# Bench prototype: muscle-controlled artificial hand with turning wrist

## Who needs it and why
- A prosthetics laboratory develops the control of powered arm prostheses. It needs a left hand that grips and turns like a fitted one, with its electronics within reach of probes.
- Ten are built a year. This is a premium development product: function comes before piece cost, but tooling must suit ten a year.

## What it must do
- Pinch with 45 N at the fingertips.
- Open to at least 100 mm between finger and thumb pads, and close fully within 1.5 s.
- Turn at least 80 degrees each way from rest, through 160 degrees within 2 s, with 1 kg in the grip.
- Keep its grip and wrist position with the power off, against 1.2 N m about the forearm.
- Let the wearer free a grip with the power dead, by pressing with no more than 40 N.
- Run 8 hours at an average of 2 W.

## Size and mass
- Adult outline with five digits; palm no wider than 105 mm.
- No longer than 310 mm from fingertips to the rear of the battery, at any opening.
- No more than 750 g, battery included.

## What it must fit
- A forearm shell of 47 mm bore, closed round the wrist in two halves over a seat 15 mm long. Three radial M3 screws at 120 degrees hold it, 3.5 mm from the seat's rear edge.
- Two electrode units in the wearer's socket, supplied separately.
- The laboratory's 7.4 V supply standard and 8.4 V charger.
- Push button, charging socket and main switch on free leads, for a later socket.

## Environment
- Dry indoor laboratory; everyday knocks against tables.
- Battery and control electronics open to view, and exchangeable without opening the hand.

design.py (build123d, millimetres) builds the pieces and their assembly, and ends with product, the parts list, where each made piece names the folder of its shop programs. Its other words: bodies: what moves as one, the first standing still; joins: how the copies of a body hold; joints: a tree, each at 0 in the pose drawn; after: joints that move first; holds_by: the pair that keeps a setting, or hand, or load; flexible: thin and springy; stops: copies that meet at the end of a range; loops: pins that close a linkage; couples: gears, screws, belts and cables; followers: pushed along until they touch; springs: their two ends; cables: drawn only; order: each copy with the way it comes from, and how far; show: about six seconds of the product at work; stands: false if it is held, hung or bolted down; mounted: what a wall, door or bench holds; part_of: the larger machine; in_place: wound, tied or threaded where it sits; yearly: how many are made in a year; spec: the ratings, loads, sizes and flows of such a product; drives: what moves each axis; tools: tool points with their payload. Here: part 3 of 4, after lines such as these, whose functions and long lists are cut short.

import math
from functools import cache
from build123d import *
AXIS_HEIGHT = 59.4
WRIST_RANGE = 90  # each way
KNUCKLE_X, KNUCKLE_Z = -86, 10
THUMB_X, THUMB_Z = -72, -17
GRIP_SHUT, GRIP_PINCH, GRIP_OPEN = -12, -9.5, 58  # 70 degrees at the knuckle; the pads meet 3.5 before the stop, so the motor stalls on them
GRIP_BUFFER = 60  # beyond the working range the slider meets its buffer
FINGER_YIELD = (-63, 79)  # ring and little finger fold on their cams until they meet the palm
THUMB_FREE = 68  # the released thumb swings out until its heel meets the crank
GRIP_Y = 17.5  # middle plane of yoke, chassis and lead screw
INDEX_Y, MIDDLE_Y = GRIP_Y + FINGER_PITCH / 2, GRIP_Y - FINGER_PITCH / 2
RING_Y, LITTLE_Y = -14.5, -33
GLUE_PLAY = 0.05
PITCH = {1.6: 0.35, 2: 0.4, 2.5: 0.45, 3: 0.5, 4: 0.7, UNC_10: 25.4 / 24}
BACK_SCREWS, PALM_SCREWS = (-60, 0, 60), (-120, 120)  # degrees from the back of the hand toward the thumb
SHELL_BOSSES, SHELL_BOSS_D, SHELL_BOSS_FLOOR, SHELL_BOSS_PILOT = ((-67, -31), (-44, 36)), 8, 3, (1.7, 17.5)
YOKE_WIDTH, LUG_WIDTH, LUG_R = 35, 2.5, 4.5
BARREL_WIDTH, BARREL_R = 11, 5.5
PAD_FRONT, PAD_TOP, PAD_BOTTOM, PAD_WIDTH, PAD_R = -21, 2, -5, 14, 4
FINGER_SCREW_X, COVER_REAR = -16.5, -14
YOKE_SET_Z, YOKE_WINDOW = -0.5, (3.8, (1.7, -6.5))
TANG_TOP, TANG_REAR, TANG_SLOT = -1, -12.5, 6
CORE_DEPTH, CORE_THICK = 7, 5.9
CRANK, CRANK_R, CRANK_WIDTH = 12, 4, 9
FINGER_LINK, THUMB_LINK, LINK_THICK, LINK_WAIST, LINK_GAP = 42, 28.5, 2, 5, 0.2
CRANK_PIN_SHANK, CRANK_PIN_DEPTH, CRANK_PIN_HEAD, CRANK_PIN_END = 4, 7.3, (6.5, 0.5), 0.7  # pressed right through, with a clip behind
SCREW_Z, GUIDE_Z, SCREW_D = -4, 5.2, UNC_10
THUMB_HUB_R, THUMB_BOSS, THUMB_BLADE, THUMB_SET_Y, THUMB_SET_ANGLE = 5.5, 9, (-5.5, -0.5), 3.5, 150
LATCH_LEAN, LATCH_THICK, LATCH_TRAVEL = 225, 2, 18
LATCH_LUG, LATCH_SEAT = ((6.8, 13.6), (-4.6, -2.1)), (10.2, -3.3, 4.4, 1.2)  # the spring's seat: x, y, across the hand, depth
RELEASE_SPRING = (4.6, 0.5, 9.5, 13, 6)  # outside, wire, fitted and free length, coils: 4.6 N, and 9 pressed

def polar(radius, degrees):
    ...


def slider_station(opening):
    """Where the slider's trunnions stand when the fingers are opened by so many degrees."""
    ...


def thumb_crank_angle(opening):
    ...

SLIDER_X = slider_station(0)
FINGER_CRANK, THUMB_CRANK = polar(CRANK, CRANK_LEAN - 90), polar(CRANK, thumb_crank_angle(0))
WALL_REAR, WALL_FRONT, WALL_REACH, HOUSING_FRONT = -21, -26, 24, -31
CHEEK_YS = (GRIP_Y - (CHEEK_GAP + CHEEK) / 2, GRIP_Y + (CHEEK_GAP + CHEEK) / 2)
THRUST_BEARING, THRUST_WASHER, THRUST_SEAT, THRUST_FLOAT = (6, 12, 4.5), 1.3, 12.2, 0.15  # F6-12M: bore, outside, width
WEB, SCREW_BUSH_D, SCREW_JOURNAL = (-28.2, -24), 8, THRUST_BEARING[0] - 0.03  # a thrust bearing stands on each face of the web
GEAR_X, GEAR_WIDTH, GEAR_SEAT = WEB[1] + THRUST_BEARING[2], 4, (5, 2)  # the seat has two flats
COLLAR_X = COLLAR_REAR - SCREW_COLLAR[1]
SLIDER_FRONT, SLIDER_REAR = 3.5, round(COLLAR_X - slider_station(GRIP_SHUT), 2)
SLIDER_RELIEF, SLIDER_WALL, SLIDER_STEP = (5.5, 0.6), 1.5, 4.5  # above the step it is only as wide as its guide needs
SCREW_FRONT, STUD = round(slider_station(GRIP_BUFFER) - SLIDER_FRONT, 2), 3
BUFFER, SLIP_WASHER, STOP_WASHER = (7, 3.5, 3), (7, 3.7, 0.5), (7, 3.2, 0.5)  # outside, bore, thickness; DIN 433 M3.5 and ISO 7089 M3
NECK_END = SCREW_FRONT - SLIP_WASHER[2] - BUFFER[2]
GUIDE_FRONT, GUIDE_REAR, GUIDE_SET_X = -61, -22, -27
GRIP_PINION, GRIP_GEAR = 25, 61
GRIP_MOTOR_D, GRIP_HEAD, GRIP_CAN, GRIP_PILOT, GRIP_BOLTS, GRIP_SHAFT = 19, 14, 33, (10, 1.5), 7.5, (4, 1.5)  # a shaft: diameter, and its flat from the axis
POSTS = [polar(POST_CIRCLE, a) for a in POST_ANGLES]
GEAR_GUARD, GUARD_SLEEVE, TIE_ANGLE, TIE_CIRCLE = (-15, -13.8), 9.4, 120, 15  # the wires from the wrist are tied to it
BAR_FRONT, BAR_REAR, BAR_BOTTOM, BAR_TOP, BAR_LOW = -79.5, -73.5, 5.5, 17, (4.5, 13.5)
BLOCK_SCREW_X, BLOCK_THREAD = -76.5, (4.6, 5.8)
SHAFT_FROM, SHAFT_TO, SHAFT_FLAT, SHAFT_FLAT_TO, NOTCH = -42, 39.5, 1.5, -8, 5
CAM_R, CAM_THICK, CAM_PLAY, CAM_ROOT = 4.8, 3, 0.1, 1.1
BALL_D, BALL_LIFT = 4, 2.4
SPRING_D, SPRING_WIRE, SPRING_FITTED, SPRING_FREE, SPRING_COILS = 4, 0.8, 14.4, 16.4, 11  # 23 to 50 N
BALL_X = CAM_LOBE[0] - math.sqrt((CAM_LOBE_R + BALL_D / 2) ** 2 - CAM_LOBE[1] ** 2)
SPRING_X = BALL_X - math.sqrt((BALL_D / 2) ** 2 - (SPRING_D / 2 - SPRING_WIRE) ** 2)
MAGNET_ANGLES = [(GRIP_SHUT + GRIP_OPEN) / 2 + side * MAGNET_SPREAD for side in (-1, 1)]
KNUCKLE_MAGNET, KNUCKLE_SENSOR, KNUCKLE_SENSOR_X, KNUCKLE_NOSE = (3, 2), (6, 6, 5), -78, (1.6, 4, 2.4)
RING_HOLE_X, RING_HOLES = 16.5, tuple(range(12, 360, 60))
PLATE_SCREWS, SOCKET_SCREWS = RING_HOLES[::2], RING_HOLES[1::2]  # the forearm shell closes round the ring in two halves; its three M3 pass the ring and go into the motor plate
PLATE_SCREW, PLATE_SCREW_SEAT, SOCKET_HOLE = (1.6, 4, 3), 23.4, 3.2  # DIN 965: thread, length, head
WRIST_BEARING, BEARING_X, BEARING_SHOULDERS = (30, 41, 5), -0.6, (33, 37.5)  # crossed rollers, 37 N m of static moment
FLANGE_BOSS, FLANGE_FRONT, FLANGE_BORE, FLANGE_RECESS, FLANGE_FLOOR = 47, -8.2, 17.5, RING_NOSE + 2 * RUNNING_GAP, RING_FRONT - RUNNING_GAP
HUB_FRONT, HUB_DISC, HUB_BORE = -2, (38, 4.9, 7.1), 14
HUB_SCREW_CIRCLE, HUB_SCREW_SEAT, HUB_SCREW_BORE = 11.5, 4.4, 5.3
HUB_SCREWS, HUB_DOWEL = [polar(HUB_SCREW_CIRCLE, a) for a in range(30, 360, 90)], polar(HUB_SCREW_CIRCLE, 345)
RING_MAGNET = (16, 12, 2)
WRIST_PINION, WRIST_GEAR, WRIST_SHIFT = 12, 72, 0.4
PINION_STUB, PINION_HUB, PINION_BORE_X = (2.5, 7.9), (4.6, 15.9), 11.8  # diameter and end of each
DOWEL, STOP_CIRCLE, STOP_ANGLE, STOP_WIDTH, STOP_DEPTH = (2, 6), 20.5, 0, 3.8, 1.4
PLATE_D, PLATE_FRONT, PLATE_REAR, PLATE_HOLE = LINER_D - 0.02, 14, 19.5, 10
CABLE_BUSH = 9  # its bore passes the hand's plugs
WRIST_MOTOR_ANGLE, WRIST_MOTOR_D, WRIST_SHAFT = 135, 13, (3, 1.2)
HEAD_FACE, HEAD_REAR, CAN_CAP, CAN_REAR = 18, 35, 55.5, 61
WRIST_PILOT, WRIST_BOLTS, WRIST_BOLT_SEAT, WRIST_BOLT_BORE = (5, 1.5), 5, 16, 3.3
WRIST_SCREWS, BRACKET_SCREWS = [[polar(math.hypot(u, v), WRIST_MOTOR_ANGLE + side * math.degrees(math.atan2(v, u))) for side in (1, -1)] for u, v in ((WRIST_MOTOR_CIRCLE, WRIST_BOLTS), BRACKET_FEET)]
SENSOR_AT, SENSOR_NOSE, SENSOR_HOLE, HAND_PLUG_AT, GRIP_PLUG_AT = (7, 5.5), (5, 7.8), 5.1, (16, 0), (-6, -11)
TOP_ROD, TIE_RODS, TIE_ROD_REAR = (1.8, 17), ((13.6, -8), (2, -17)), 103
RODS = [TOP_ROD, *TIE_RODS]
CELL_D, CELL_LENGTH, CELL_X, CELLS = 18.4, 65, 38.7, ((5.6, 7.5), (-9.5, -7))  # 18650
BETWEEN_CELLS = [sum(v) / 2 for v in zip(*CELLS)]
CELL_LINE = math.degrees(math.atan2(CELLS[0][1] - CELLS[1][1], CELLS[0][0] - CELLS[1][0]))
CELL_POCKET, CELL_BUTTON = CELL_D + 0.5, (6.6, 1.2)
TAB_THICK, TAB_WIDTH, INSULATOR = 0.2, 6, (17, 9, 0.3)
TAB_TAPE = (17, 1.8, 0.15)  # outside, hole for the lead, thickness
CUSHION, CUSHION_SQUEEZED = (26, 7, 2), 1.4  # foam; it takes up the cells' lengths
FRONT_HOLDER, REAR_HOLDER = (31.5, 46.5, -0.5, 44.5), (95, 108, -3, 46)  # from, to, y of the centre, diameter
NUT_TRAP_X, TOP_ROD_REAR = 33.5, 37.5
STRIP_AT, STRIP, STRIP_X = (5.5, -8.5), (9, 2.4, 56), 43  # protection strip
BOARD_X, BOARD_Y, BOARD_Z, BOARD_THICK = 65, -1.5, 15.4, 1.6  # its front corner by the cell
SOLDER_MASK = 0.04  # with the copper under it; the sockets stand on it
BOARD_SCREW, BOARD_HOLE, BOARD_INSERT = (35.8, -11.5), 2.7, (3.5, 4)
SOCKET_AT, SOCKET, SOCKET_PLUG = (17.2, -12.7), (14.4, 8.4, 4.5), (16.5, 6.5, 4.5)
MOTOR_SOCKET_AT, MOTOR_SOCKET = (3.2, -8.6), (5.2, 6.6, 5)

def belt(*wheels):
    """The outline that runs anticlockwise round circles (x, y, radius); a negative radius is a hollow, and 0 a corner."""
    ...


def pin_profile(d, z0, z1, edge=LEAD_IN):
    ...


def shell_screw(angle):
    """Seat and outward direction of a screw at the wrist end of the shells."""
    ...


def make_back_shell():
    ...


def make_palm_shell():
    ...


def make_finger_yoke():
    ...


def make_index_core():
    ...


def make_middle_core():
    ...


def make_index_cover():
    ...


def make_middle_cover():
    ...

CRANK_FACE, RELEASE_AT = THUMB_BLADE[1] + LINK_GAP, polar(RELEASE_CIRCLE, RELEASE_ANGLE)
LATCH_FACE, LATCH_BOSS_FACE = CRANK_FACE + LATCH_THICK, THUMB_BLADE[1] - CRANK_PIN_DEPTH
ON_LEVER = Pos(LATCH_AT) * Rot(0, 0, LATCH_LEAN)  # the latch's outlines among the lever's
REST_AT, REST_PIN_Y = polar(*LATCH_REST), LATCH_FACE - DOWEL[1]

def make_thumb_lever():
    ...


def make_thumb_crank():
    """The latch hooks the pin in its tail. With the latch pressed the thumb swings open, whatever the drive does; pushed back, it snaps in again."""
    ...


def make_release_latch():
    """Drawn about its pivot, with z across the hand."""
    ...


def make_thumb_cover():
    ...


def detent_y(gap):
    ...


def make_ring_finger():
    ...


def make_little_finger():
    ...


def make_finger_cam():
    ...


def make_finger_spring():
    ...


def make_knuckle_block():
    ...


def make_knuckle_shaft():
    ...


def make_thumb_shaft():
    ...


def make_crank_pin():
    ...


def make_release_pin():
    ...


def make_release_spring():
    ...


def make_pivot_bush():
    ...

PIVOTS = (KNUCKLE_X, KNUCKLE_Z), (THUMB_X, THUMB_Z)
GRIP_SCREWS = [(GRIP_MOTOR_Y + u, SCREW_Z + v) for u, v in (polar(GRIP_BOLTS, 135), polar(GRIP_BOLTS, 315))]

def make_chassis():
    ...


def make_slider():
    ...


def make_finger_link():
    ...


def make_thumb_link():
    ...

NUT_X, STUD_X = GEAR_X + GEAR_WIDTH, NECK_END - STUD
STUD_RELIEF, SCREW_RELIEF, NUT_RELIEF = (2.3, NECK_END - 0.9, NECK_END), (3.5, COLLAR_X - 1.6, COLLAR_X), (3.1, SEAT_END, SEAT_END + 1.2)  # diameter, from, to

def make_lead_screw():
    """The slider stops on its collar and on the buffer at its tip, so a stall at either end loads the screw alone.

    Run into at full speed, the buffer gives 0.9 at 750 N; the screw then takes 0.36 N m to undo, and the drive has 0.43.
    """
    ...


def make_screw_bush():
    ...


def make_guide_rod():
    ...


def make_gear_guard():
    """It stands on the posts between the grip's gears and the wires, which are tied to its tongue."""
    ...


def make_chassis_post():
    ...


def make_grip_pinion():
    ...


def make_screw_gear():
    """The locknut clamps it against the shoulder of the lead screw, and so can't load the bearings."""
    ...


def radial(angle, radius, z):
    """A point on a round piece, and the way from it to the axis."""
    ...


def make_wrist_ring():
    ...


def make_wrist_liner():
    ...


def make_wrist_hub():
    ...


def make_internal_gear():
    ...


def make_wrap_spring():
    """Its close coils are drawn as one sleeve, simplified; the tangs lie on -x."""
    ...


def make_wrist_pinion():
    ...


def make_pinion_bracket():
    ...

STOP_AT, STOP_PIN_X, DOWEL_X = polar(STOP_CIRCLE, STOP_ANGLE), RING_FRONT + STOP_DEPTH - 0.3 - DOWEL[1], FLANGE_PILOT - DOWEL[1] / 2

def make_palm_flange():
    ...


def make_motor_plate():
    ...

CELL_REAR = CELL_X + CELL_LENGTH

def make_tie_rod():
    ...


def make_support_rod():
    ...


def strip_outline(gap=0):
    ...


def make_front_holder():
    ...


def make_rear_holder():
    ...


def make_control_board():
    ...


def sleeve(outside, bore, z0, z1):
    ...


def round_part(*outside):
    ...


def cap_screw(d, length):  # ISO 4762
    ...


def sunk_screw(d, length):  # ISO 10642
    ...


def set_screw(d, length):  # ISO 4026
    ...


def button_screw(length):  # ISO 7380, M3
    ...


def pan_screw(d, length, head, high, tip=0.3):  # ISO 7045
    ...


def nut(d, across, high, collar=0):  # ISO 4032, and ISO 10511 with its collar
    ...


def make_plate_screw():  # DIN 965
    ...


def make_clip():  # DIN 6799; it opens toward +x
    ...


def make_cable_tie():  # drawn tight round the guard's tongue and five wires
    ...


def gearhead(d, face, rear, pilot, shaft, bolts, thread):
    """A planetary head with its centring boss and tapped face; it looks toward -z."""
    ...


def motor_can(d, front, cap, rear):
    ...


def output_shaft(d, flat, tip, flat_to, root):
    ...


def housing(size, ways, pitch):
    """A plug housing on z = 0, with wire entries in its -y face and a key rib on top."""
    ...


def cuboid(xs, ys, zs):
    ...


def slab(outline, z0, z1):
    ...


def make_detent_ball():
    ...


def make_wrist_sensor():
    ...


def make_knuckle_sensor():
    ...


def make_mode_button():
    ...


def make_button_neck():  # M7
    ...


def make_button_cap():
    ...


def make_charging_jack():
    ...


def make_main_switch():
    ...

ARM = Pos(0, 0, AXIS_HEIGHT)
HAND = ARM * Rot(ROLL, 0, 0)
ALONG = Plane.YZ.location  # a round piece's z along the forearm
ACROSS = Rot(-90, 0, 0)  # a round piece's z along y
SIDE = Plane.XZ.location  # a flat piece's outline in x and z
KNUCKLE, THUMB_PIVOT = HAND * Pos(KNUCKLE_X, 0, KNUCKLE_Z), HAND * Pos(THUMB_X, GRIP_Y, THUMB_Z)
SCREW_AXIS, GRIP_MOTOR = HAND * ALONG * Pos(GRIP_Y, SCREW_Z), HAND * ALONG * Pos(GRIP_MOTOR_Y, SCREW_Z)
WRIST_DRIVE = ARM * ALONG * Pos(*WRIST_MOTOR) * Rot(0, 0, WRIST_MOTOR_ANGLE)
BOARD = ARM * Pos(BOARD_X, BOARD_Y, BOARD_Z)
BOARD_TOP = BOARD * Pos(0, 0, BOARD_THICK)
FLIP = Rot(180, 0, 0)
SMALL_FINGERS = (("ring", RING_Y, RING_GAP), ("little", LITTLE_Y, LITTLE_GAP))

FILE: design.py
DETENTS = [KNUCKLE * Pos(0, y + detent_y(gap), 0) for _, y, gap in SMALL_FINGERS]
FINGER_PIN = (KNUCKLE_X + FINGER_CRANK[0], GRIP_Y - CRANK_WIDTH / 2, KNUCKLE_Z + FINGER_CRANK[1])
THUMB_PIN = (THUMB_X + THUMB_CRANK[0], GRIP_Y + CRANK_WIDTH / 2, THUMB_Z + THUMB_CRANK[1])
RELEASE, LATCH = THUMB_PIVOT * Pos(RELEASE_AT[0], 0, RELEASE_AT[1]) * ACROSS, THUMB_PIVOT * SIDE * ON_LEVER
LATCH_SPRING = LATCH * Pos(*LATCH_SEAT[:2], -LATCH_SEAT[2]) * ACROSS
PINS, CLIP_TURNS = (HAND * Pos(FINGER_PIN) * ACROSS, HAND * Pos(THUMB_PIN) * ACROSS * FLIP, LATCH * Pos(0, 0, -THUMB_BLADE[1])), (-90, -90, 90)
CABLE_TIE = HAND * ALONG * Rot(0, 0, TIE_ANGLE) * Pos(TIE_CIRCLE, 0, GEAR_GUARD[0]) * ALONG


def facing(at, out):
    """The place of a screw that bears at a point, its head toward out."""
    return Plane(at, z_dir=out).location


def lying(x, y, z, heading):
    """The place of a round piece that lies on the floor."""
    return Pos(x, y, z) * Rot(0, 0, heading) * ALONG


def link_place(pin, y):
    return HAND * Pos(pin[0], y, pin[2]) * SIDE * Rot(0, 0, math.degrees(math.atan2(SCREW_Z - pin[2], SLIDER_X - pin[0])))


BUTTON_AT, JACK_AT, SWITCH_AT = lying(-94, 70.5, 5.2, 114), lying(-71, 76, 4.6, 42), lying(55, 28, 5.25, -76)
GRIP_PLUG, BATTERY_PLUG = ARM * ALONG * Pos(*GRIP_PLUG_AT, PLATE_REAR) * Rot(0, 0, 90), ARM * Pos(82, *BETWEEN_CELLS) * Rot(CELL_LINE, 0, 0) * Pos(0, 0, 7.5) * Rot(0, 0, 90)
INLINE_AT, LINK_PLUG_AT, ELECTRODE_AT = Pos(-14, 63, 0) * Rot(0, 0, 93), Pos(-73.5, 54, 0), ARM * Pos(120.5, -1.5, 13) * Rot(0, 0, 35)

if __name__ == "__main__":
    bush, post, crank_pin, tie_rod = make_pivot_bush(), make_chassis_post(), make_crank_pin(), make_tie_rod()
    cam, spring, ball, clip = make_finger_cam(), make_finger_spring(), make_detent_ball(), make_clip()
    magnet = round_part(*pin_profile(KNUCKLE_MAGNET[0], 0, KNUCKLE_MAGNET[1], 0.2))
    bore, outside, width = WRIST_BEARING
    wrist_inner, wrist_outer = sleeve(BEARING_SHOULDERS[0] + 1, bore, 0, width), sleeve(outside, BEARING_SHOULDERS[0] + 2.4, 0, width)
    bore, outside, width = THRUST_BEARING
    thrust_seat, thrust_washer = sleeve(outside, bore + 0.2, 0, width - THRUST_WASHER), sleeve(outside - 0.2, bore, width - THRUST_WASHER, width)
    thrust_places = SCREW_AXIS * Pos(0, 0, WEB[1]), SCREW_AXIS * Pos(0, 0, WEB[0]) * FLIP
    dowel, power_plug = round_part(*pin_profile(DOWEL[0], 0, DOWEL[1], 0.2)), housing((7, 10, 5), 2, 3)
    shoulder = CELL_LENGTH - CELL_BUTTON[1]
    cell = round_part(*pin_profile(CELL_D, 0, shoulder, 0.4), (CELL_BUTTON[0], shoulder), (CELL_BUTTON[0], CELL_LENGTH))
    cell_places = ARM * ALONG * Pos(*CELLS[0], CELL_REAR) * FLIP, ARM * ALONG * Pos(*CELLS[1], CELL_X)
    tab = cuboid((-4, 4), (-TAB_WIDTH / 2, TAB_WIDTH / 2), (0, TAB_THICK))
    assembly = Compound(children=[
        ARM * ALONG * make_wrist_ring(),  # Wrist ring-1
        ARM * ALONG * Pos(0, 0, BEARING_X) * wrist_outer,  # Wrist bearing outer ring-1
        HAND * ALONG * Pos(0, 0, BEARING_X) * wrist_inner,  # Wrist bearing inner ring-1
        ARM * ALONG * make_wrist_liner(),  # Wrist liner-1
        HAND * ALONG * make_wrist_hub(),  # Wrist hub-1
        ARM * ALONG * Rot(0, 0, WRIST_MOTOR_ANGLE) * make_internal_gear(),  # Internal gear-1
        HAND * ALONG * Pos(0, 0, HUB_DISC[2] - RING_MAGNET[2]) * sleeve(*RING_MAGNET[:2], 0, RING_MAGNET[2]),  # Wrist encoder magnet-1
        ARM * ALONG * Rot(0, 0, WRIST_MOTOR_ANGLE) * make_wrap_spring(),  # Wrap spring-1
        *[HAND * ALONG * Pos(*at, HUB_SCREW_SEAT) * cap_screw(2.5, 12) for at in HUB_SCREWS],  # Hub screw
        HAND * ALONG * make_palm_flange(),  # Palm flange-1
        HAND * ALONG * Pos(*STOP_AT, STOP_PIN_X) * dowel,  # Stop pin-1
        HAND * ALONG * Pos(*HUB_DOWEL, DOWEL_X) * dowel,  # Hub dowel-1
        ARM * ALONG * make_motor_plate(),  # Motor plate-1
        ARM * ALONG * sleeve(PLATE_HOLE - GLUE_PLAY, CABLE_BUSH, PLATE_FRONT - 0.5, PLATE_REAR),  # Cable bush-1
        *[ARM * ALONG * facing(radial(a, PLATE_SCREW_SEAT, RING_HOLE_X)[0], (*polar(1, a), 0)) * make_plate_screw() for a in PLATE_SCREWS],  # Plate screw
        WRIST_DRIVE * gearhead(WRIST_MOTOR_D, HEAD_FACE, HEAD_REAR, WRIST_PILOT, WRIST_SHAFT[0], WRIST_BOLTS, 1.6),  # Wrist gearhead-1
        WRIST_DRIVE * motor_can(WRIST_MOTOR_D, HEAD_REAR, CAN_CAP, CAN_REAR),  # Wrist motor-1
        WRIST_DRIVE * output_shaft(*WRIST_SHAFT, PINION_BORE_X + 0.3, PINION_HUB[1], HEAD_FACE - WRIST_PILOT[1] + 6),  # Wrist motor shaft-1
        WRIST_DRIVE * make_wrist_pinion(),  # Wrist pinion-1
        ARM * ALONG * make_pinion_bracket(),  # Pinion bracket-1
        *[ARM * ALONG * Pos(*at, PLATE_REAR) * sunk_screw(2, 10) for at in BRACKET_SCREWS],  # Bracket screw
        *[ARM * ALONG * Pos(*at, WRIST_BOLT_SEAT) * FLIP * cap_screw(1.6, 4) for at in WRIST_SCREWS],  # Wrist motor screw
        ARM * ALONG * Pos(*SENSOR_AT) * make_wrist_sensor(),  # Wrist encoder-1
        ARM * ALONG * Pos(*HAND_PLUG_AT, PLATE_REAR) * housing((7, 5.5, 7), 3, 1.5),  # Sensor plug-1
        GRIP_PLUG * power_plug,  # Grip motor plug-1
        BATTERY_PLUG * power_plug,  # Battery plug-1
        ARM * ALONG * Pos(*TOP_ROD) * make_support_rod(),  # Support rod-1
        *[ARM * ALONG * Pos(*at) * tie_rod for at in TIE_RODS],  # Tie rod
        *[ARM * ALONG * Pos(*at, PLATE_FRONT) * FLIP * sunk_screw(2.5, 10) for at in RODS],  # Rod screw
        *[ARM * ALONG * Pos(*at, REAR_HOLDER[1]) * sunk_screw(2.5, 10) for at in TIE_RODS],  # Rod screw
        ARM * ALONG * Pos(*TOP_ROD, NUT_TRAP_X) * Rot(0, 0, 30) * nut(3, 5.5, 2.4),  # Holder nut-1
        ARM * ALONG * make_front_holder(),  # Front holder-1
        ARM * ALONG * make_rear_holder(),  # Rear holder-1
        *[place * cell for place in cell_places],  # Cell
        *[place * sleeve(*INSULATOR[:2], shoulder, shoulder + INSULATOR[2]) for place in cell_places],  # Cell insulator
        *[ARM * ALONG * Pos(*at, CELL_X - TAB_THICK) * tab for at in CELLS],  # Cell tab
        *[ARM * ALONG * Pos(*at, CELL_X - TAB_THICK - TAB_TAPE[2]) * sleeve(*TAB_TAPE[:2], 0, TAB_TAPE[2]) for at in CELLS],  # Tab tape
        ARM * ALONG * slab(belt(*((*at, TAB_WIDTH / 2) for at in CELLS)), CELL_REAR, CELL_REAR + TAB_THICK),  # Cell bridge-1
        ARM * ALONG * Pos(*BETWEEN_CELLS, CELL_REAR + TAB_THICK) * Rot(0, 0, CELL_LINE) * cuboid(*((-size / 2, size / 2) for size in CUSHION[:2]), (0, CUSHION[2])),  # Cell cushion-1
        ARM * ALONG * slab(strip_outline(), STRIP_X, STRIP_X + STRIP[2]),  # Protection strip-1
        BOARD * make_control_board(),  # Control board-1
        BOARD * Pos(*BOARD_SCREW) * sleeve(BOARD_INSERT[0], 2.5, -BOARD_INSERT[1], 0),  # Board insert-1
        BOARD_TOP * Pos(*BOARD_SCREW) * pan_screw(2.5, 6, 5, 2.1),  # Board screw-1
        BOARD_TOP * Pos(*SOCKET_AT, SOLDER_MASK) * housing(SOCKET, 7, 2),  # Panel socket-1
        BOARD_TOP * Pos(SOCKET_AT[0], SOCKET_AT[1] - (SOCKET[1] + SOCKET_PLUG[1]) / 2, SOLDER_MASK) * housing(SOCKET_PLUG, 7, 2),  # Panel plug-1
        BOARD_TOP * Pos(*MOTOR_SOCKET_AT, SOLDER_MASK) * Rot(0, 0, -90) * housing((MOTOR_SOCKET[1], MOTOR_SOCKET[0], MOTOR_SOCKET[2]), 2, 2),  # Wrist motor plug-1
        *[HAND * ALONG * Pos(*at) * post for at in POSTS],  # Chassis post
        *[HAND * ALONG * Pos(*at, FLANGE_FLOOR) * sunk_screw(3, 25) for at in POSTS],  # Post screw
        HAND * make_chassis(),  # Chassis-1
        HAND * ALONG * make_gear_guard(),  # Gear guard-1
        CABLE_TIE * make_cable_tie(),  # Cable tie-1
        *[HAND * Pos(x, y, z) * ACROSS * turn * bush for x, z in PIVOTS for y, turn in zip(CHEEK_YS, (FLIP, Rot(0, 0, 0)))],  # Pivot bush
        SCREW_AXIS * make_screw_bush(),  # Screw bush-1
        *[place * thrust_seat for place in thrust_places],  # Thrust bearing seat
        *[place * thrust_washer for place in thrust_places],  # Thrust bearing washer
        SCREW_AXIS * make_lead_screw(),  # Lead screw-1
        SCREW_AXIS * make_screw_gear(),  # Screw gear-1
        SCREW_AXIS * Pos(0, 0, NUT_X) * nut(4, 7, 3.2, 5),  # Screw locknut-1
        SCREW_AXIS * Pos(0, 0, SCREW_FRONT) * FLIP * sleeve(*SLIP_WASHER[:2], 0, SLIP_WASHER[2]),  # Slip washer-1
        SCREW_AXIS * Pos(0, 0, NECK_END) * sleeve(*BUFFER[:2], 0, BUFFER[2]),  # Stop buffer-1
        SCREW_AXIS * Pos(0, 0, NECK_END) * FLIP * sleeve(*STOP_WASHER[:2], 0, STOP_WASHER[2]),  # Stop washer-1
        SCREW_AXIS * Pos(0, 0, NECK_END - STOP_WASHER[2]) * FLIP * nut(3, 5.5, 2.4),  # Stop nut-1
        GRIP_MOTOR * Rot(0, 0, 45) * FLIP * gearhead(GRIP_MOTOR_D, -WALL_FRONT, GRIP_HEAD - WALL_FRONT, GRIP_PILOT, GRIP_SHAFT[0], GRIP_BOLTS, 2),  # Grip gearhead-1
        GRIP_MOTOR * FLIP * motor_can(GRIP_MOTOR_D, GRIP_HEAD - WALL_FRONT, GRIP_HEAD + GRIP_CAN - WALL_FRONT - 5, GRIP_HEAD + GRIP_CAN - WALL_FRONT),  # Grip motor-1
        GRIP_MOTOR * FLIP * output_shaft(*GRIP_SHAFT, -NUT_X, -GEAR_X, 6 - GRIP_PILOT[1] - WALL_FRONT),  # Grip motor shaft-1
        GRIP_MOTOR * make_grip_pinion(),  # Grip pinion-1
        *[HAND * ALONG * Pos(*at, WALL_REAR) * sunk_screw(2, 8) for at in GRIP_SCREWS],  # Grip motor screw
        HAND * ALONG * Pos(GRIP_Y, GUIDE_Z) * Rot(0, 0, -90) * make_guide_rod(),  # Guide rod-1
        HAND * Pos(GUIDE_SET_X, GRIP_Y, GUIDE_Z + SHAFT_FLAT + 4) * set_screw(3, 4),  # Set screw-1
        HAND * Pos(SLIDER_X, GRIP_Y, SCREW_Z) * make_slider(),  # Slider-1
        link_place(FINGER_PIN, FINGER_PIN[1] - LINK_GAP) * make_finger_link(),  # Finger link-1
        link_place(THUMB_PIN, THUMB_PIN[1] + LINK_GAP + LINK_THICK) * make_thumb_link(),  # Thumb link-1
        *[place * crank_pin for place in PINS],  # Crank pin
        *[place * Pos(0, 0, CRANK_PIN_DEPTH) * Rot(0, 0, turn) * clip for place, turn in zip(PINS, CLIP_TURNS)],  # Pin clip
        THUMB_PIVOT * make_thumb_crank(),  # Thumb crank-1
        THUMB_PIVOT * make_thumb_lever(),  # Thumb lever-1
        THUMB_PIVOT * make_thumb_cover(),  # Thumb cover-1
        RELEASE * make_release_pin(),  # Release pin-1
        LATCH * make_release_latch(),  # Release latch-1

        LATCH * Pos(*REST_AT, -LATCH_FACE) * dowel,  # Rest pin-1
        LATCH_SPRING * make_release_spring(),  # Release spring-1
        HAND * Pos(THUMB_X, 0, THUMB_Z) * Rot(0, 180 - THUMB_SET_ANGLE, 0) * ACROSS * make_thumb_shaft(),  # Thumb shaft-1
        THUMB_PIVOT * Pos(0, THUMB_SET_Y, 0) * Rot(0, 90 - THUMB_SET_ANGLE, 0) * Pos(0, 0, SHAFT_FLAT + 4) * set_screw(3, 4),  # Set screw-2
        HAND * make_knuckle_block(),  # Knuckle block-1
        *[HAND * Pos(BLOCK_SCREW_X, y, BAR_TOP) * sunk_screw(2, 6) for y in CHEEK_YS],  # Block screw
        HAND * Pos(KNUCKLE_SENSOR_X, GRIP_Y, KNUCKLE_Z) * make_knuckle_sensor(),  # Knuckle encoder-1
        KNUCKLE * Pos(0, GRIP_Y, 0) * make_finger_yoke(),  # Finger yoke-1
        *[KNUCKLE * Pos(0, GRIP_Y, 0) * Rot(0, 90 - angle, 0) * Pos(0, 0, BARREL_R - KNUCKLE_MAGNET[1]) * magnet for angle in MAGNET_ANGLES],  # Knuckle encoder magnet
        KNUCKLE * ACROSS * make_knuckle_shaft(),  # Knuckle shaft-1
        KNUCKLE * facing((-SHAFT_FLAT - 4, GRIP_Y, YOKE_SET_Z), (-1, 0, 0)) * set_screw(3, 4),  # Set screw-3
        KNUCKLE * ACROSS * Pos(0, 0, GRIP_Y + YOKE_WIDTH / 2) * nut(4, 7, 3.2),  # Knuckle nut-1
        KNUCKLE * Pos(0, INDEX_Y, 0) * make_index_core(),  # Index finger core-1
        KNUCKLE * Pos(0, INDEX_Y, 0) * make_index_cover(),  # Index finger cover-1
        KNUCKLE * Pos(0, MIDDLE_Y, 0) * make_middle_core(),  # Middle finger core-1
        KNUCKLE * Pos(0, MIDDLE_Y, 0) * make_middle_cover(),  # Middle finger cover-1
        KNUCKLE * Pos(FINGER_SCREW_X, INDEX_Y, PAD_TOP) * button_screw(8),  # Finger screw-1
        KNUCKLE * Pos(FINGER_SCREW_X, MIDDLE_Y, TANG_TOP - CORE_DEPTH) * FLIP * button_screw(10),  # Middle finger screw-1
        KNUCKLE * Pos(0, RING_Y, 0) * make_ring_finger(),  # Ring finger-1
        KNUCKLE * Pos(0, LITTLE_Y, 0) * make_little_finger(),  # Little finger-1
        *[KNUCKLE * Pos(0, y + gap[1] + CAM_PLAY + CAM_THICK, 0) * SIDE * cam for _, y, gap in SMALL_FINGERS],  # Finger cam
        *[detent * Pos(BALL_X, 0, 0) * ball for detent in DETENTS],  # Detent ball
        *[detent * Pos(SPRING_X - SPRING_FITTED, 0, 0) * ALONG * spring for detent in DETENTS],  # Finger spring
        HAND * make_back_shell(),  # Back shell-1
        HAND * make_palm_shell(),  # Palm shell-1
        *[HAND * facing(*shell_screw(angle)) * pan_screw(3, 6, 5.6, 2.4) for angle in BACK_SCREWS + PALM_SCREWS],  # Shell screw
        *[HAND * Pos(*at, -SHELL_BOSS_FLOOR) * FLIP * pan_screw(2.2, 19, 4.2, 1.8, 1.7) for at in SHELL_BOSSES],  # Boss screw
        BUTTON_AT * make_mode_button(),  # Mode button-1
        BUTTON_AT * make_button_neck(),  # Button neck-1
        BUTTON_AT * make_button_cap(),  # Button cap-1
        BUTTON_AT * Pos(0, 0, 11.5) * nut(7, 9, 2),  # Button nut-1
        JACK_AT * make_charging_jack(),  # Charging jack-1
        SWITCH_AT * make_main_switch(),  # Main switch-1
        INLINE_AT * housing((8.5, 10, 5), 2, 2.5),  # Inline plug-1
        *[INLINE_AT * Pos(x, 5, 2) * ACROSS * sleeve(2.4, 1.4, 0, 6) for x in (-1.25, 1.25)],  # Lead sleeve
        JACK_AT * sleeve(3.6, 3, -6, 0),  # Jack sleeve-1
        LINK_PLUG_AT * housing((17, 7, 6), 4, 2.5),  # Panel coupler-1
        ELECTRODE_AT * housing((8.5, 6.5, 3.5), 4, 1.5),  # Electrode plug-1
    ])


def at(frame, x=0, y=0, z=0):
    """A point of a frame in the product's coordinates."""
    return [round(v, 3) for v in (frame * Pos(x, y, z)).position]


def way(frame, x, y, z):
    return [round(v, 5) for v in ((frame * Pos(x, y, z)).position - frame.position).normalized()]


def copies(name, count):
    return [f"{name}-{k + 1}" for k in range(count)]


def detent_pair(number):
    return [f"Detent ball-{number}", f"Finger cam-{number}"]


def made(name, material, finish, *threads):
    return {"folder": name.lower().replace(" ", "_"), "material": material, "finish": finish, **({"threads": list(threads)} if threads else {})}


def unit(name, material, finish, grams, *threads):
    return {"bought": name, "material": material, "finish": finish, "grams": grams, **({"threads": list(threads)} if threads else {})}


def thread(d, start, end, male=False):
    return {"male": male, "d": d, "pitch": PITCH[d], "from": list(start), "to": list(end)}


def put(names, direction, travel):
    return {"put": names.split(", ") if isinstance(names, str) else names, "from": direction, "travel": travel}


def put_clip(number):
    return put(f"Pin clip-{number}", way(PINS[number - 1], *polar(-1, CLIP_TURNS[number - 1]), 0), 6)


def lead(colour, forearm, palm=(), d=1.3):
    """A wire through points of the forearm, and on through points of the palm."""
    return {"d": d, "finish": colour + " plastic", "through": [["forearm", at(ARM, *p)] for p in forearm] + [["palm", at(HAND, *p)] for p in palm]}


def beside(points, x=0, y=0, z=0):
    return [(u + x, v + y, w + z) for u, v, w in points]


def on_floor(*points):
    return [(x, y, 0.8 - AXIS_HEIGHT) for x, y in points]


def on_board(pad, rise=0):
    return BOARD_X + pad[0], BOARD_Y + pad[1], BOARD_Z + BOARD_THICK + rise


def on_part(place, *points):
    """Points of a placed piece, in the forearm's frame."""
    return [at(ARM.inverse() * place, *p) for p in points]


def panel_way(k):
    """Where the lead of one way leaves the panel plug."""
    mouth = SOCKET_AT[0] + 2 * (k - 3), SOCKET_AT[1] - SOCKET[1] / 2 - SOCKET_PLUG[1]
    return [on_board(mouth, 2), on_board((mouth[0] - 1, mouth[1] - 3.5), 1.5)]


def to_wrist(pad, k):
    """From a pad of the board, past the wrist motor, to the gap behind the wrist."""
    x, y, z = on_board(pad)
    return [(x, y, z), (x - 1.5, y, z + 3), (x - 6, y - 0.5, z + 3), *beside([(56, -20, 15), (49, -22.5, 9), (42, -21, 6), (34, -19, 5.5)], y=0.6 - 1.2 * k, z=0.6 * k)]


ELBOW, TIPS = [1, 0, 0], [-1, 0, 0]
RADIAL, ULNAR, DORSAL, PALMAR = way(HAND, 0, 1, 0), way(HAND, 0, -1, 0), way(HAND, 0, 0, 1), way(HAND, 0, 0, -1)
ALUMINIUM, HARD_ALUMINIUM, BRONZE = "aluminium 6061-T6", "aluminium 7075-T6", "phosphor bronze"
STAINLESS, HARD_STAINLESS, STEEL, TOUGH_STEEL = "stainless steel 303", "stainless steel 420", "steel C45", "alloy steel 42CrMo4"
SKIN, FINGER_NYLON, SHELL_WHITE, NATURAL, BLACK_STEEL = "#d6a888 plastic", "#dcb592 plastic", "#cfccbd plastic", "#dcd7c4 plastic", "blackened steel"
WRIST_UNIT = "coreless DC motor 13 mm, 7.2 V 2.5 W, with planetary gearbox 76:1, 0.125 N m at 114 rpm"
GRIP_UNIT = "coreless DC motor 19 mm, 7.2 V 16 W, 0.8 ohm, with planetary gearbox 6.6:1, 0.07 N m rated, 0.2 at its peak of 5 A, 1550 rpm free"
PANEL_UNIT = "right-angle board socket with latching crimp plug, 7 ways, 2 mm pitch, keyed, 2 A"
THRUST_UNIT = "miniature thrust ball bearing F6-12M, 6 x 12 x 4.5, 1.6 kN static"
BEARING_UNIT = "crossed roller bearing 30 x 41 x 5, one-piece rings, 2.1 kN static"
DOWEL_UNIT = "hardened dowel pin 2 m6 x 6, steel, ISO 8734"
BUTTON_UNIT = "miniature push button switch, M7 neck, 0.5 A"
POWER_PLUG = "inline plug pair, 2 ways, 3 mm pitch, keyed and latching, 7 A"
PINCH, INDEX_PAD, THUMB_PAD = 45, (-54, INDEX_Y, -38), (-66, 0, -33.5)  # newtons, and where they act
THUMB_RANGE = [round(thumb_crank_angle(opening) - thumb_crank_angle(0), 3) for opening in (GRIP_SHUT, GRIP_BUFFER)]
SLIDER_RANGE = [round(slider_station(opening) - SLIDER_X, 3) for opening in (GRIP_BUFFER, GRIP_SHUT)]

# Ways of the wires
WHITE, YELLOW, RED, BLACK = "#e4e4da", "#eab83c", "#c83a22", "black"
LONG_LOOP = [(67, -30, 13), (57, -32, 2), (46, -46, -24), (33, -60, -46), *on_floor((15, -63), (-2, -50), (-11, -34))]
SHORT_LOOP = [(66, -29, 12), (54, -31, 0), (44, -44, -22), (29, -57, -45), *on_floor((13, -55), (2, -42), (-2, -28))]
WIDE_SWEEP = [(77, -32, 14), (64, -38, 3), (45, -42, -16), (24, -40, -36), (4, -32, -50), *on_floor((-12, -20))]
NEAR_SWEEP = [(72, -30, 14), (61, -31, 8), (45, -31, -8), (26, -32, -28), (11, -28, -43), *on_floor((-10, -14))]
TO_INLINE = [[*on_floor((-26 + k, 5), (-44 + k, 36), (-44.5 + k, 52 - k), (-36, 60.5 - k)), *on_part(INLINE_AT, (-1.25 * k, 12, 2), (-1.25 * k, 5, 2))] for k in (-1, 1)]
TO_COUPLER = [[*on_floor((-40 + x, 5), (-68 + x, 30)), *on_part(LINK_PLUG_AT, (x, -9, 2.2), (x, -3.5, 2.75))] for x in (-3.75, -1.25, 1.25, 3.75)]
PANEL_LEADS = [(0, SHORT_LOOP, 0, TO_INLINE[1]), (1, LONG_LOOP, 0, TO_INLINE[0]), *[(k + 2, NEAR_SWEEP, 2 * k - 2, TO_COUPLER[3 - k]) for k in range(3)], (6, WIDE_SWEEP, 0, TO_COUPLER[0])]
SWITCH_LEADS = [([(-88, 56, 3.5 - AXIS_HEIGHT)], BUTTON_AT, -6.5), ([(-87.5, 56, 2 - AXIS_HEIGHT), (-84, 65, 2.5 - AXIS_HEIGHT)], JACK_AT, -2)]
MAIN_SWITCH_ROUTE = on_floor((9, 61.5), (28, 63), (38, 58.5), (47, 48))
THROUGH_HUB = [(22.5, 0, 0), (14, 0, 0), (8, 1.5, -1.5), (0, 1.5, -1.5), (-6, 0, 0)]  # slack in the bore takes the wrist's twist
TO_GRIP_MOTOR = [(-22, -10.5, 17), (-32, -13, 13), (-48, -16, 3), (-66, -16.5, -3), (-74, -15, SCREW_Z), (-76.8, -10, SCREW_Z)]
FROM_SENSOR_PLUG = [(23, HAND_PLUG_AT[0] - 3.5, 0), (24.5, 8, -0.3), (25, 4, 0)]
TO_KNUCKLE = [(-22, -7, 18), (-32, 0, 18), (-46, 11, 17), (-59, 17, 14.5), (-67, GRIP_Y, 10.6), (KNUCKLE_SENSOR_X + KNUCKLE_SENSOR[0], GRIP_Y, KNUCKLE_Z)]
STRIP_FACE = [v + w for v, w in zip(STRIP_AT, polar(STRIP[1] / 2, CELL_LINE + 90))]


def under_tie(across, rise):
    """From the hub's bore along the guard's tongue and through the tie, in the hand's frame."""
    return [at(HAND.inverse() * CABLE_TIE, across, GEAR_GUARD[1] - GEAR_GUARD[0] + up, run) for up, run in ((rise + 2, -12), (rise, -7), (rise, -2), (rise, 2), (rise - 0.5, 5.5))]


def electrode_route(k):
    radius = 7.6 - 0.9 * k
    loop = [(116.3 + u, -12.6 + v, z) for angle, z in ((200, 19.5), (245, 18), (290, 16.5), (335, 15.5)) for u, v in [polar(14.5 - radius, angle)]]
    return [*loop, *on_part(ELECTRODE_AT, (1.5 * k - 2.25, -6.5, 1.5), (1.5 * k - 2.25, -3.25, 1.5))]


def cell_lead(cell, side):
    """From a cell's tab through the front holder's slot to the protection strip."""
    strip = [v + w for v, w in zip(STRIP_AT, polar(0.8 * side, CELL_LINE))]
    across = lambda share: [a + share * (b - a) for a, b in zip(cell, strip)]
    return [(CELL_X - TAB_THICK, *cell), (37.2, *cell), (33.7, *across(0.15)), (32.6, *across(0.5)), (33.7, *across(0.85)), (38, *strip), (STRIP_X, *strip)]


product = {
    "name": "Myoelectric prosthetic robot hand with wrist rotator",
    "yearly": 10,
    "part_of": "forearm prosthesis",
    "stands": False,
    "mounted": ["Wrist ring-1"],
    "pieces": {
        "Back shell": made("Back shell", "ABS", SHELL_WHITE),
        "Palm shell": made("Palm shell", "ABS", SHELL_WHITE),
        "Knuckle block": made("Knuckle block", "PA12", "#dcdcd4 plastic"),
        "Ring finger": made("Ring finger", "PA12", FINGER_NYLON),
        "Little finger": made("Little finger", "PA12", FINGER_NYLON),
        "Index finger cover": made("Index cover", "silicone", SKIN),
        "Middle finger cover": made("Middle cover", "silicone", SKIN),
        "Thumb cover": made("Thumb cover", "silicone", SKIN),
        "Index finger core": made("Index core", HARD_ALUMINIUM, "aluminium"),
        "Middle finger core": made("Middle core", HARD_ALUMINIUM, "aluminium"),
        "Thumb lever": made("Thumb lever", HARD_ALUMINIUM, "aluminium"),
        "Thumb crank": made("Thumb crank", HARD_ALUMINIUM, "aluminium"),
        "Release pin": made("Release pin", HARD_STAINLESS, "stainless steel"),
        "Release spring": made("Release spring", "stainless steel 304", "stainless steel"),
        "Finger yoke": made("Finger yoke", STEEL, BLACK_STEEL),
        "Finger cam": made("Finger cam", HARD_STAINLESS, "stainless steel"),
        "Finger spring": made("Finger spring", "spring steel", "spring steel"),
        "Knuckle shaft": made("Knuckle shaft", HARD_STAINLESS, "stainless steel"),
        "Thumb shaft": made("Thumb shaft", HARD_STAINLESS, "stainless steel"),
        "Crank pin": made("Crank pin", HARD_STAINLESS, "stainless steel"),
        "Pivot bush": made("Pivot bush", BRONZE, "bronze"),
        "Screw bush": made("Screw bush", BRONZE, "bronze"),
        "Finger link": made("Finger link", STEEL, BLACK_STEEL),
        "Thumb link": made("Thumb link", STEEL, BLACK_STEEL),
        "Chassis": made("Chassis", ALUMINIUM, "aluminium"),
        "Chassis post": made("Chassis post", ALUMINIUM, "aluminium"),
        "Gear guard": made("Gear guard", "PA12", NATURAL),
        "Slider": made("Slider", BRONZE, "bronze", thread(SCREW_D, (-SLIDER_FRONT, 0, 0), (SLIDER_REAR - SLIDER_RELIEF[1], 0, 0))),
        "Lead screw": made("Lead screw", TOUGH_STEEL, "steel", thread(SCREW_D, (0, 0, SCREW_FRONT), (0, 0, COLLAR_X - SCREW_RELIEF[1]), True)),
        "Guide rod": made("Guide rod", HARD_STAINLESS, "stainless steel"),
        "Grip pinion": made("Grip pinion", TOUGH_STEEL, "steel"),
        "Screw gear": made("Screw gear", HARD_ALUMINIUM, "dark grey anodised aluminium"),
        "Palm flange": made("Palm flange", ALUMINIUM, "aluminium"),
        "Wrist ring": made("Wrist ring", ALUMINIUM, "aluminium"),
        "Wrist hub": made("Wrist hub", HARD_ALUMINIUM, "aluminium"),
        "Wrap spring": {**made("Wrap spring", "spring steel", "spring steel"), "flexible": True},
        "Pinion bracket": made("Pinion bracket", BRONZE, "bronze"),
        "Internal gear": made("Internal gear", HARD_ALUMINIUM, "dark grey anodised aluminium"),
        "Wrist pinion": made("Wrist pinion", TOUGH_STEEL, "steel"),
        "Motor plate": made("Motor plate", ALUMINIUM, "aluminium"),
        "Support rod": made("Support rod", STAINLESS, "stainless steel"),
        "Tie rod": made("Tie rod", HARD_ALUMINIUM, "aluminium"),
        "Front holder": made("Front holder", "PA12", NATURAL),
        "Rear holder": made("Rear holder", "PA12", NATURAL),
        "Control board": made("Control board", "FR4", "#12683c plastic"),
        "Wrist liner": made("Wrist liner", HARD_STAINLESS, "stainless steel"),
        "Release latch": made("Release latch", HARD_STAINLESS, "stainless steel"),
        "Wrist gearhead": unit(WRIST_UNIT, "steel", "stainless steel", 13, *(thread(1.6, (0, y, HEAD_FACE), (0, y, HEAD_FACE + 4)) for y in (WRIST_BOLTS, -WRIST_BOLTS))),
        "Wrist motor": unit(WRIST_UNIT, "steel", "black paint", 18),
        "Wrist motor shaft": unit(WRIST_UNIT, "steel", "steel", 0.6),
        "Grip gearhead": unit(GRIP_UNIT, "steel", "stainless steel", 16, *(thread(2, (0, y, -WALL_FRONT), (0, y, 4 - WALL_FRONT)) for y in (GRIP_BOLTS, -GRIP_BOLTS))),
        "Grip motor": unit(GRIP_UNIT, "steel", "black paint", 50),
        "Grip motor shaft": unit(GRIP_UNIT, "steel", "steel", 1.4),
        "Wrist bearing outer ring": unit(BEARING_UNIT, "bearing steel", "ground steel", 13),
        "Wrist bearing inner ring": unit(BEARING_UNIT, "bearing steel", "ground steel", 8),
        "Thrust bearing seat": unit(THRUST_UNIT, "bearing steel", "steel", 1.4),
        "Thrust bearing washer": unit(THRUST_UNIT, "bearing steel", "steel", 0.8),
        "Stop pin": unit(DOWEL_UNIT, "hardened steel, 60 HRC", "ground steel", 0.15),
        "Rest pin": unit(DOWEL_UNIT, "hardened steel, 60 HRC", "ground steel", 0.15),
        "Hub dowel": unit(DOWEL_UNIT, "hardened steel, 60 HRC", "ground steel", 0.15),
        "Detent ball": {"bought": "BALL 4"},
        "Wrist encoder": unit("Hall angle encoder, off axis, 3.3 V analogue, in a 5 mm probe with plug", "PA6", "#ddd5b8 plastic", 0.6),
        "Wrist encoder magnet": unit("ring magnet 16 x 12 x 2, magnetised across, neodymium", "neodymium", "nickel", 1.3),
        "Cable bush": unit("nylon sleeving 10 x 9, 6 long", "PA6", "white plastic", 0.1),
        "Cable tie": unit("nylon cable tie 2.5 x 100, drawn round a flat bundle, 80 N", "PA6", "white plastic", 0.1),
        "Knuckle encoder": unit("Hall angle encoder, off axis, 3.3 V analogue, potted 6 x 6 x 5, with its chip in a nose of 4 x 2.4", "epoxy", "black plastic", 0.4),
        "Knuckle encoder magnet": {"bought": "MAGNET 3x2", "finish": "black paint"},
        "Cell": unit("lithium-ion cell 18650, 3.7 V 2.6 Ah, 10 A, in a steel can", "steel DC01", "#8fd048 plastic", 44),
        "Cell insulator": unit("self-adhesive fibre insulating ring for 18650, 17 x 9 x 0.3", "card", "#5c7a5a paint", 0.05),
        "Cell cushion": unit("self-adhesive foam pad 26 x 7 x 2", "foam", "black rubber", 0.05),
        "Cell tab": unit("solder tag 6 x 8 x 0.2, nickel-plated steel", "steel DC01", "nickel", 0.1),
        "Tab tape": unit("PVC insulating tape 0.15 thick, cut to a disc of 17 and pierced for the lead", "PVC", "black plastic", 0.05),
        "Cell bridge": unit("welding strip 6 x 0.2, nickel-plated steel", "steel DC01", "nickel", 0.3),
        "Protection strip": unit("2S battery protection board (BMS) with protection chip S-8252, balancer and thermistor, 7.4 V 8 A, sleeved", "FR4", "dark grey plastic", 3),
        "Panel socket": unit(PANEL_UNIT, "PBT", "black plastic", 0.7),
        "Panel plug": unit(PANEL_UNIT, "PA6", "white plastic", 0.5),
        "Wrist motor plug": unit("board socket with crimp plug, 2 ways, 2 mm pitch, keyed, 2 A", "PA6", "white plastic", 0.3),
        "Sensor plug": unit("inline plug pair, 3 ways, 1.5 mm pitch, keyed, 1 A", "PA6", "#ddd5b8 plastic", 0.3),
        "Grip motor plug": unit(POWER_PLUG, "PA6", "white plastic", 0.6),
        "Battery plug": unit(POWER_PLUG, "PA6", "black plastic", 0.6),
        "Jack sleeve": unit("heat-shrink sleeve 3.6 x 6", "PVC", "black plastic", 0.03),
        "Inline plug": unit("inline plug pair, 2 ways, 2.5 mm pitch, keyed, 3 A", "PA6", "white plastic", 0.5),
        "Lead sleeve": unit("heat-shrink sleeve 2.4 x 6", "PVC", "black plastic", 0.02),
        "Panel coupler": unit("inline plug pair, 4 ways, 2.5 mm pitch, keyed, 3 A", "PA6", "#e6e6e6 plastic", 1),
        "Electrode plug": unit("crimp plug, 4 ways, 1.5 mm pitch, keyed, 1 A", "PA6", "white plastic", 0.2),
        "Mode button": unit(BUTTON_UNIT, "PA6", "black plastic", 0.7),
        "Button neck": unit(BUTTON_UNIT, "brass", "nickel", 1.1),
        "Button cap": unit(BUTTON_UNIT, "PA6", "black plastic", 0.2),
        "Button nut": unit(BUTTON_UNIT, "brass", "nickel", 0.5),
        "Charging jack": unit("DC panel jack 3.5 x 1.35, 12 V 1 A, for an external 8.4 V CC/CV charger", "brass", "chrome", 2.5),
        "Main switch": unit("round panel switch, latching, 1 A", "PA6", "black plastic", 1.5),
        "Board insert": {"bought": "INSERT M2.5x4"},
        "Board screw": {"bought": "ISO7045 M2.5x6"},
        "Hub screw": {"bought": "ISO4762 M2.5x12"},
        "Wrist motor screw": {"bought": "ISO4762 M1.6x4"},
        "Grip motor screw": {"bought": "ISO10642 M2x8"},
        "Bracket screw": {"bought": "ISO10642 M2x10"},
        "Block screw": {"bought": "ISO10642 M2x6"},
        "Rod screw": {"bought": "ISO10642 M2.5x10"},
        "Post screw": {"bought": "ISO10642 M3x25"},
        "Finger screw": {"bought": "ISO7380 M3x8", "finish": BLACK_STEEL},
        "Middle finger screw": {"bought": "ISO7380 M3x10", "finish": BLACK_STEEL},
        "Shell screw": {"bought": "ISO7045 M3x6"},
        "Boss screw": {"bought": "TAPPING 2.2x19"},
        "Plate screw": unit("countersunk screw M1.6 x 4, cross recess, DIN 965, A2", "stainless steel 304", "stainless steel", 0.07, thread(PLATE_SCREW[0], (0, 0, (PLATE_SCREW[0] - PLATE_SCREW[2]) / 2), (0, 0, -PLATE_SCREW[1]), True)),
        "Set screw": {"bought": "ISO4026 M3x4"},
        "Holder nut": {"bought": "ISO4032 M3"},
        "Screw locknut": {"bought": "ISO10511 M4"},
        "Stop washer": {"bought": "ISO7089 M3"},
        "Stop nut": {"bought": "ISO4032 M3"},
        "Slip washer": unit("washer 3.7 x 7 x 0.5, DIN 433, steel", "steel", "zinc steel", 0.1),
        "Stop buffer": unit("polyurethane buffer ring 7 x 3.5 x 3, 95 Shore A", "TPU", "#b8552e rubber", 0.1),
        "Pin clip": {"bought": "DIN6799 3.2"},
        "Knuckle nut": {"bought": "ISO4032 M4", "finish": "blackened steel"},
    },
    "bodies": {
        "forearm": ["Wrist ring-1"],
        "wrist pinion": ["Wrist pinion-1", "Wrist motor shaft-1"],
        "palm": [
            "Wrist hub-1", "Wrist bearing inner ring-1", "Internal gear-1", "Wrap spring-1", "Wrist encoder magnet-1", *copies("Hub screw", 4), "Hub dowel-1", "Palm flange-1", "Stop pin-1",
            *copies("Chassis post", 3), *copies("Post screw", 3), "Chassis-1", *copies("Pivot bush", 4), "Screw bush-1", *copies("Thrust bearing seat", 2), "Gear guard-1", "Cable tie-1",
            "Grip gearhead-1", "Grip motor-1", *copies("Grip motor screw", 2), "Guide rod-1", "Set screw-1",
            "Knuckle block-1", *copies("Block screw", 2), "Knuckle encoder-1", "Back shell-1", "Palm shell-1", *copies("Shell screw", 5), *copies("Boss screw", 2),
        ],
        "grip pinion": ["Grip pinion-1", "Grip motor shaft-1"],
        "lead screw": ["Lead screw-1", "Screw gear-1", "Screw locknut-1", *copies("Thrust bearing washer", 2), "Slip washer-1", "Stop buffer-1", "Stop washer-1", "Stop nut-1"],
        "slider": ["Slider-1"],
        "finger link": ["Finger link-1"],
        "thumb link": ["Thumb link-1"],
        "fingers": [
            "Finger yoke-1", "Knuckle shaft-1", "Set screw-3", "Knuckle nut-1", *copies("Knuckle encoder magnet", 2), "Crank pin-1", "Pin clip-1", *copies("Finger cam", 2), "Finger screw-1", "Middle finger screw-1",
            "Index finger core-1", "Index finger cover-1", "Middle finger core-1", "Middle finger cover-1",
        ],
        "thumb crank": ["Thumb crank-1", "Thumb shaft-1", "Set screw-2", "Crank pin-2", "Pin clip-2", "Release pin-1"],
        "thumb": ["Thumb lever-1", "Thumb cover-1", "Crank pin-3", "Pin clip-3", "Rest pin-1", "Release spring-1"],
        "release latch": ["Release latch-1"],
        "ring finger": ["Ring finger-1", "Finger spring-1"],
        "little finger": ["Little finger-1", "Finger spring-2"],
        "ring ball": ["Detent ball-1"],
        "little ball": ["Detent ball-2"],
    },
    # All screws and nuts on metal go in with thread lock; lead screw, gears, wrap spring, pins and cams are greased.
    "joins": [
        *[[copy, "Wrist ring-1", "glue"] for copy in ("Wrist bearing outer ring-1", "Wrist liner-1")],  # retaining compound, cured with both pressed home on the ring's lip; hub and flange clamp the inner ring
        ["Crank pin-1", "Finger yoke-1", "press"], ["Crank pin-2", "Thumb crank-1", "press"], ["Crank pin-3", "Thumb lever-1", "press"], ["Release pin-1", "Thumb crank-1", "press"],
        *[[copy, "Chassis-1", "press"] for copy in [*copies("Pivot bush", 4), "Screw bush-1"]],  # a reamer then goes through each pair in line
        ["Wrist pinion-1", "Wrist motor shaft-1", "glue"], ["Grip pinion-1", "Grip motor shaft-1", "glue"], ["Stop pin-1", "Palm flange-1", "glue"], ["Hub dowel-1", "Palm flange-1", "glue"], ["Rest pin-1", "Thumb lever-1", "glue"],  # retaining compound
        ["Knuckle nut-1", "Knuckle shaft-1", "glue"],  # screwed on with thread lock
        ["Wrist encoder magnet-1", "Wrist hub-1", "glue"], ["Wrist encoder-1", "Motor plate-1", "glue"], ["Sensor plug-1", "Motor plate-1", "glue"], ["Grip motor plug-1", "Motor plate-1", "glue"],
        ["Cable bush-1", "Motor plate-1", "glue"], ["Cable tie-1", "Gear guard-1", "tie"],
        ["Knuckle encoder-1", "Knuckle block-1", "glue"], *[[copy, "Finger yoke-1", "glue"] for copy in copies("Knuckle encoder magnet", 2)],
        ["Index finger cover-1", "Index finger core-1", "overmould"], ["Middle finger cover-1", "Middle finger core-1", "overmould"], ["Thumb cover-1", "Thumb lever-1", "overmould"],
        *[[strip, cell, "weld"] for cell, tab in zip(copies("Cell", 2), copies("Cell tab", 2)) for strip in (tab, "Cell bridge-1")],
        *[[ring, cell, "glue"] for ring, cell in zip(copies("Cell insulator", 2), copies("Cell", 2))], ["Cell cushion-1", "Cell bridge-1", "glue"],
        *[[tape, tab, "glue"] for tape, tab in zip(copies("Tab tape", 2), copies("Cell tab", 2))],
        ["Board insert-1", "Rear holder-1", "press"],  # knurled, and set with heat
        ["Panel socket-1", "Control board-1", "solder"], ["Wrist motor plug-1", "Control board-1", "solder"],
    ],
    "joints": [
        {"name": "wrist", "type": "hinge", "on": "forearm", "moves": "palm", "at": at(ARM), "axis": ELBOW, "range": [-WRIST_RANGE, WRIST_RANGE], "holds_by": ["Wrap spring-1", "Wrist liner-1"]},
        {"name": "wrist pinion", "type": "hinge", "on": "forearm", "moves": "wrist pinion", "at": at(WRIST_DRIVE, z=PLATE_FRONT), "axis": ELBOW},
        {"name": "knuckle", "type": "hinge", "on": "palm", "moves": "fingers", "at": at(KNUCKLE, y=GRIP_Y), "axis": RADIAL, "range": [GRIP_SHUT, GRIP_OPEN]},
        {"name": "thumb", "type": "hinge", "on": "palm", "moves": "thumb crank", "at": at(THUMB_PIVOT), "axis": ULNAR, "range": THUMB_RANGE},
        {"name": "thumb release", "type": "hinge", "on": "thumb crank", "moves": "thumb", "at": at(THUMB_PIVOT, y=THUMB_BLADE[0]), "axis": ULNAR, "range": [0, THUMB_FREE], "after": {"release latch": LATCH_TRAVEL}, "holds_by": ["Release latch-1", "Release pin-1"]},
        {"name": "release latch", "type": "hinge", "on": "thumb", "moves": "release latch", "at": at(LATCH, z=-CRANK_FACE - LATCH_THICK / 2), "axis": RADIAL, "range": [0, LATCH_TRAVEL]},
        {"name": "slider", "type": "slide", "on": "palm", "moves": "slider", "at": at(HAND, SLIDER_X, GRIP_Y, GUIDE_Z), "axis": ELBOW, "range": SLIDER_RANGE},
        {"name": "finger link", "type": "hinge", "on": "slider", "moves": "finger link", "at": at(HAND, SLIDER_X, FINGER_PIN[1] - 1, SCREW_Z), "axis": RADIAL},
        {"name": "thumb link", "type": "hinge", "on": "slider", "moves": "thumb link", "at": at(HAND, SLIDER_X, THUMB_PIN[1] + 1, SCREW_Z), "axis": RADIAL},
        {"name": "lead screw", "type": "hinge", "on": "palm", "moves": "lead screw", "at": at(SCREW_AXIS, z=sum(WEB) / 2), "axis": ELBOW},
        {"name": "grip pinion", "type": "hinge", "on": "palm", "moves": "grip pinion", "at": at(GRIP_MOTOR, z=WALL_FRONT), "axis": ELBOW},
        *[{"name": f"{name} knuckle", "type": "hinge", "on": "fingers", "moves": f"{name} finger", "at": at(KNUCKLE, y=y), "axis": RADIAL, "range": list(FINGER_YIELD), "holds_by": detent_pair(k)} for k, (name, y, _) in enumerate(SMALL_FINGERS, 1)],
        *[{"name": f"{name} ball", "type": "slide", "on": f"{name} finger", "moves": f"{name} ball", "at": at(detent, BALL_X), "axis": TIPS, "range": [0, BALL_LIFT]} for (name, *_), detent in zip(SMALL_FINGERS, DETENTS)],
    ],
    "loops": [
        {"between": ["finger link", "fingers"], "at": at(HAND * Pos(FINGER_PIN), y=-1), "axis": RADIAL},
        {"between": ["thumb link", "thumb crank"], "at": at(HAND * Pos(THUMB_PIN), y=1), "axis": RADIAL},
    ],
    "couples": [
        {"follows": "wrist pinion", "drive": "wrist", "ratio": WRIST_GEAR / WRIST_PINION, "between": ["Wrist pinion-1", "Internal gear-1"]},
        {"follows": "lead screw", "drive": "slider", "ratio": -360 / PITCH[SCREW_D], "between": ["Lead screw-1", "Slider-1"]},
        {"follows": "grip pinion", "drive": "lead screw", "ratio": -GRIP_GEAR / GRIP_PINION, "between": ["Grip pinion-1", "Screw gear-1"]},
    ],
    "stops": [
        *[{"joint": "wrist", "at": end, "between": ["Stop pin-1", "Wrist ring-1"]} for end in (-WRIST_RANGE, WRIST_RANGE)],
        *[{"joint": "slider", "at": end, "between": ["Slider-1", stop]} for end, stop in zip(SLIDER_RANGE, ("Slip washer-1", "Lead screw-1"))],
        *[{"joint": "release latch", "at": end, "between": ["Release latch-1", stop]} for end, stop in ((0, "Rest pin-1"), (LATCH_TRAVEL, "Thumb lever-1"))],
        {"joint": "thumb release", "at": THUMB_FREE, "between": ["Thumb lever-1", "Thumb crank-1"]},
    ],
    "followers": [{"joint": f"{name} ball", "between": detent_pair(k), "toward": -1} for k, (name, *_) in enumerate(SMALL_FINGERS, 1)],
    "springs": [
        {"copy": copy, "from": [f"{name} finger", at(detent, SPRING_X - SPRING_FITTED)], "to": [f"{name} ball", at(detent, SPRING_X)]}
        for copy, (name, *_), detent in zip(copies("Finger spring", 2), SMALL_FINGERS, DETENTS)
    ] + [{"copy": "Release spring-1", "from": ["thumb", at(LATCH_SPRING)], "to": ["release latch", at(LATCH_SPRING, z=RELEASE_SPRING[2])]}],
    # Wrist: 2.45 mN m x 76 x 6 at 0.66, less the wrap spring's drag of 0.12 N m. The spring holds the hand with no current.
    # Grip: 12 mN m lasting and 34 at peak x 6.6 x 2.44 at 0.88, through 10-24 UNC at 0.38, give 380 and 1090 N on the slider (830 if nearly dry).
    # The cranks of fingers and thumb share it on arms of 11.3 mm: a pinch of 45 N at the least, and 70 degrees in 1.2 s.
    "drives": [
        {"joint": "wrist", "by": ["Wrist gearhead-1", "Wrist motor shaft-1"], "rated": 0.6, "peak": 1.2, "speed": 110, "brake": True},
        {"joint": "knuckle", "by": ["Grip gearhead-1", "Grip motor shaft-1"], "rated": 1.8, "peak": 4, "speed": 58},
    ],
    "tools": [{"on": "Index finger cover-1", "at": at(KNUCKLE, *INDEX_PAD), "payload_kg": 1}],
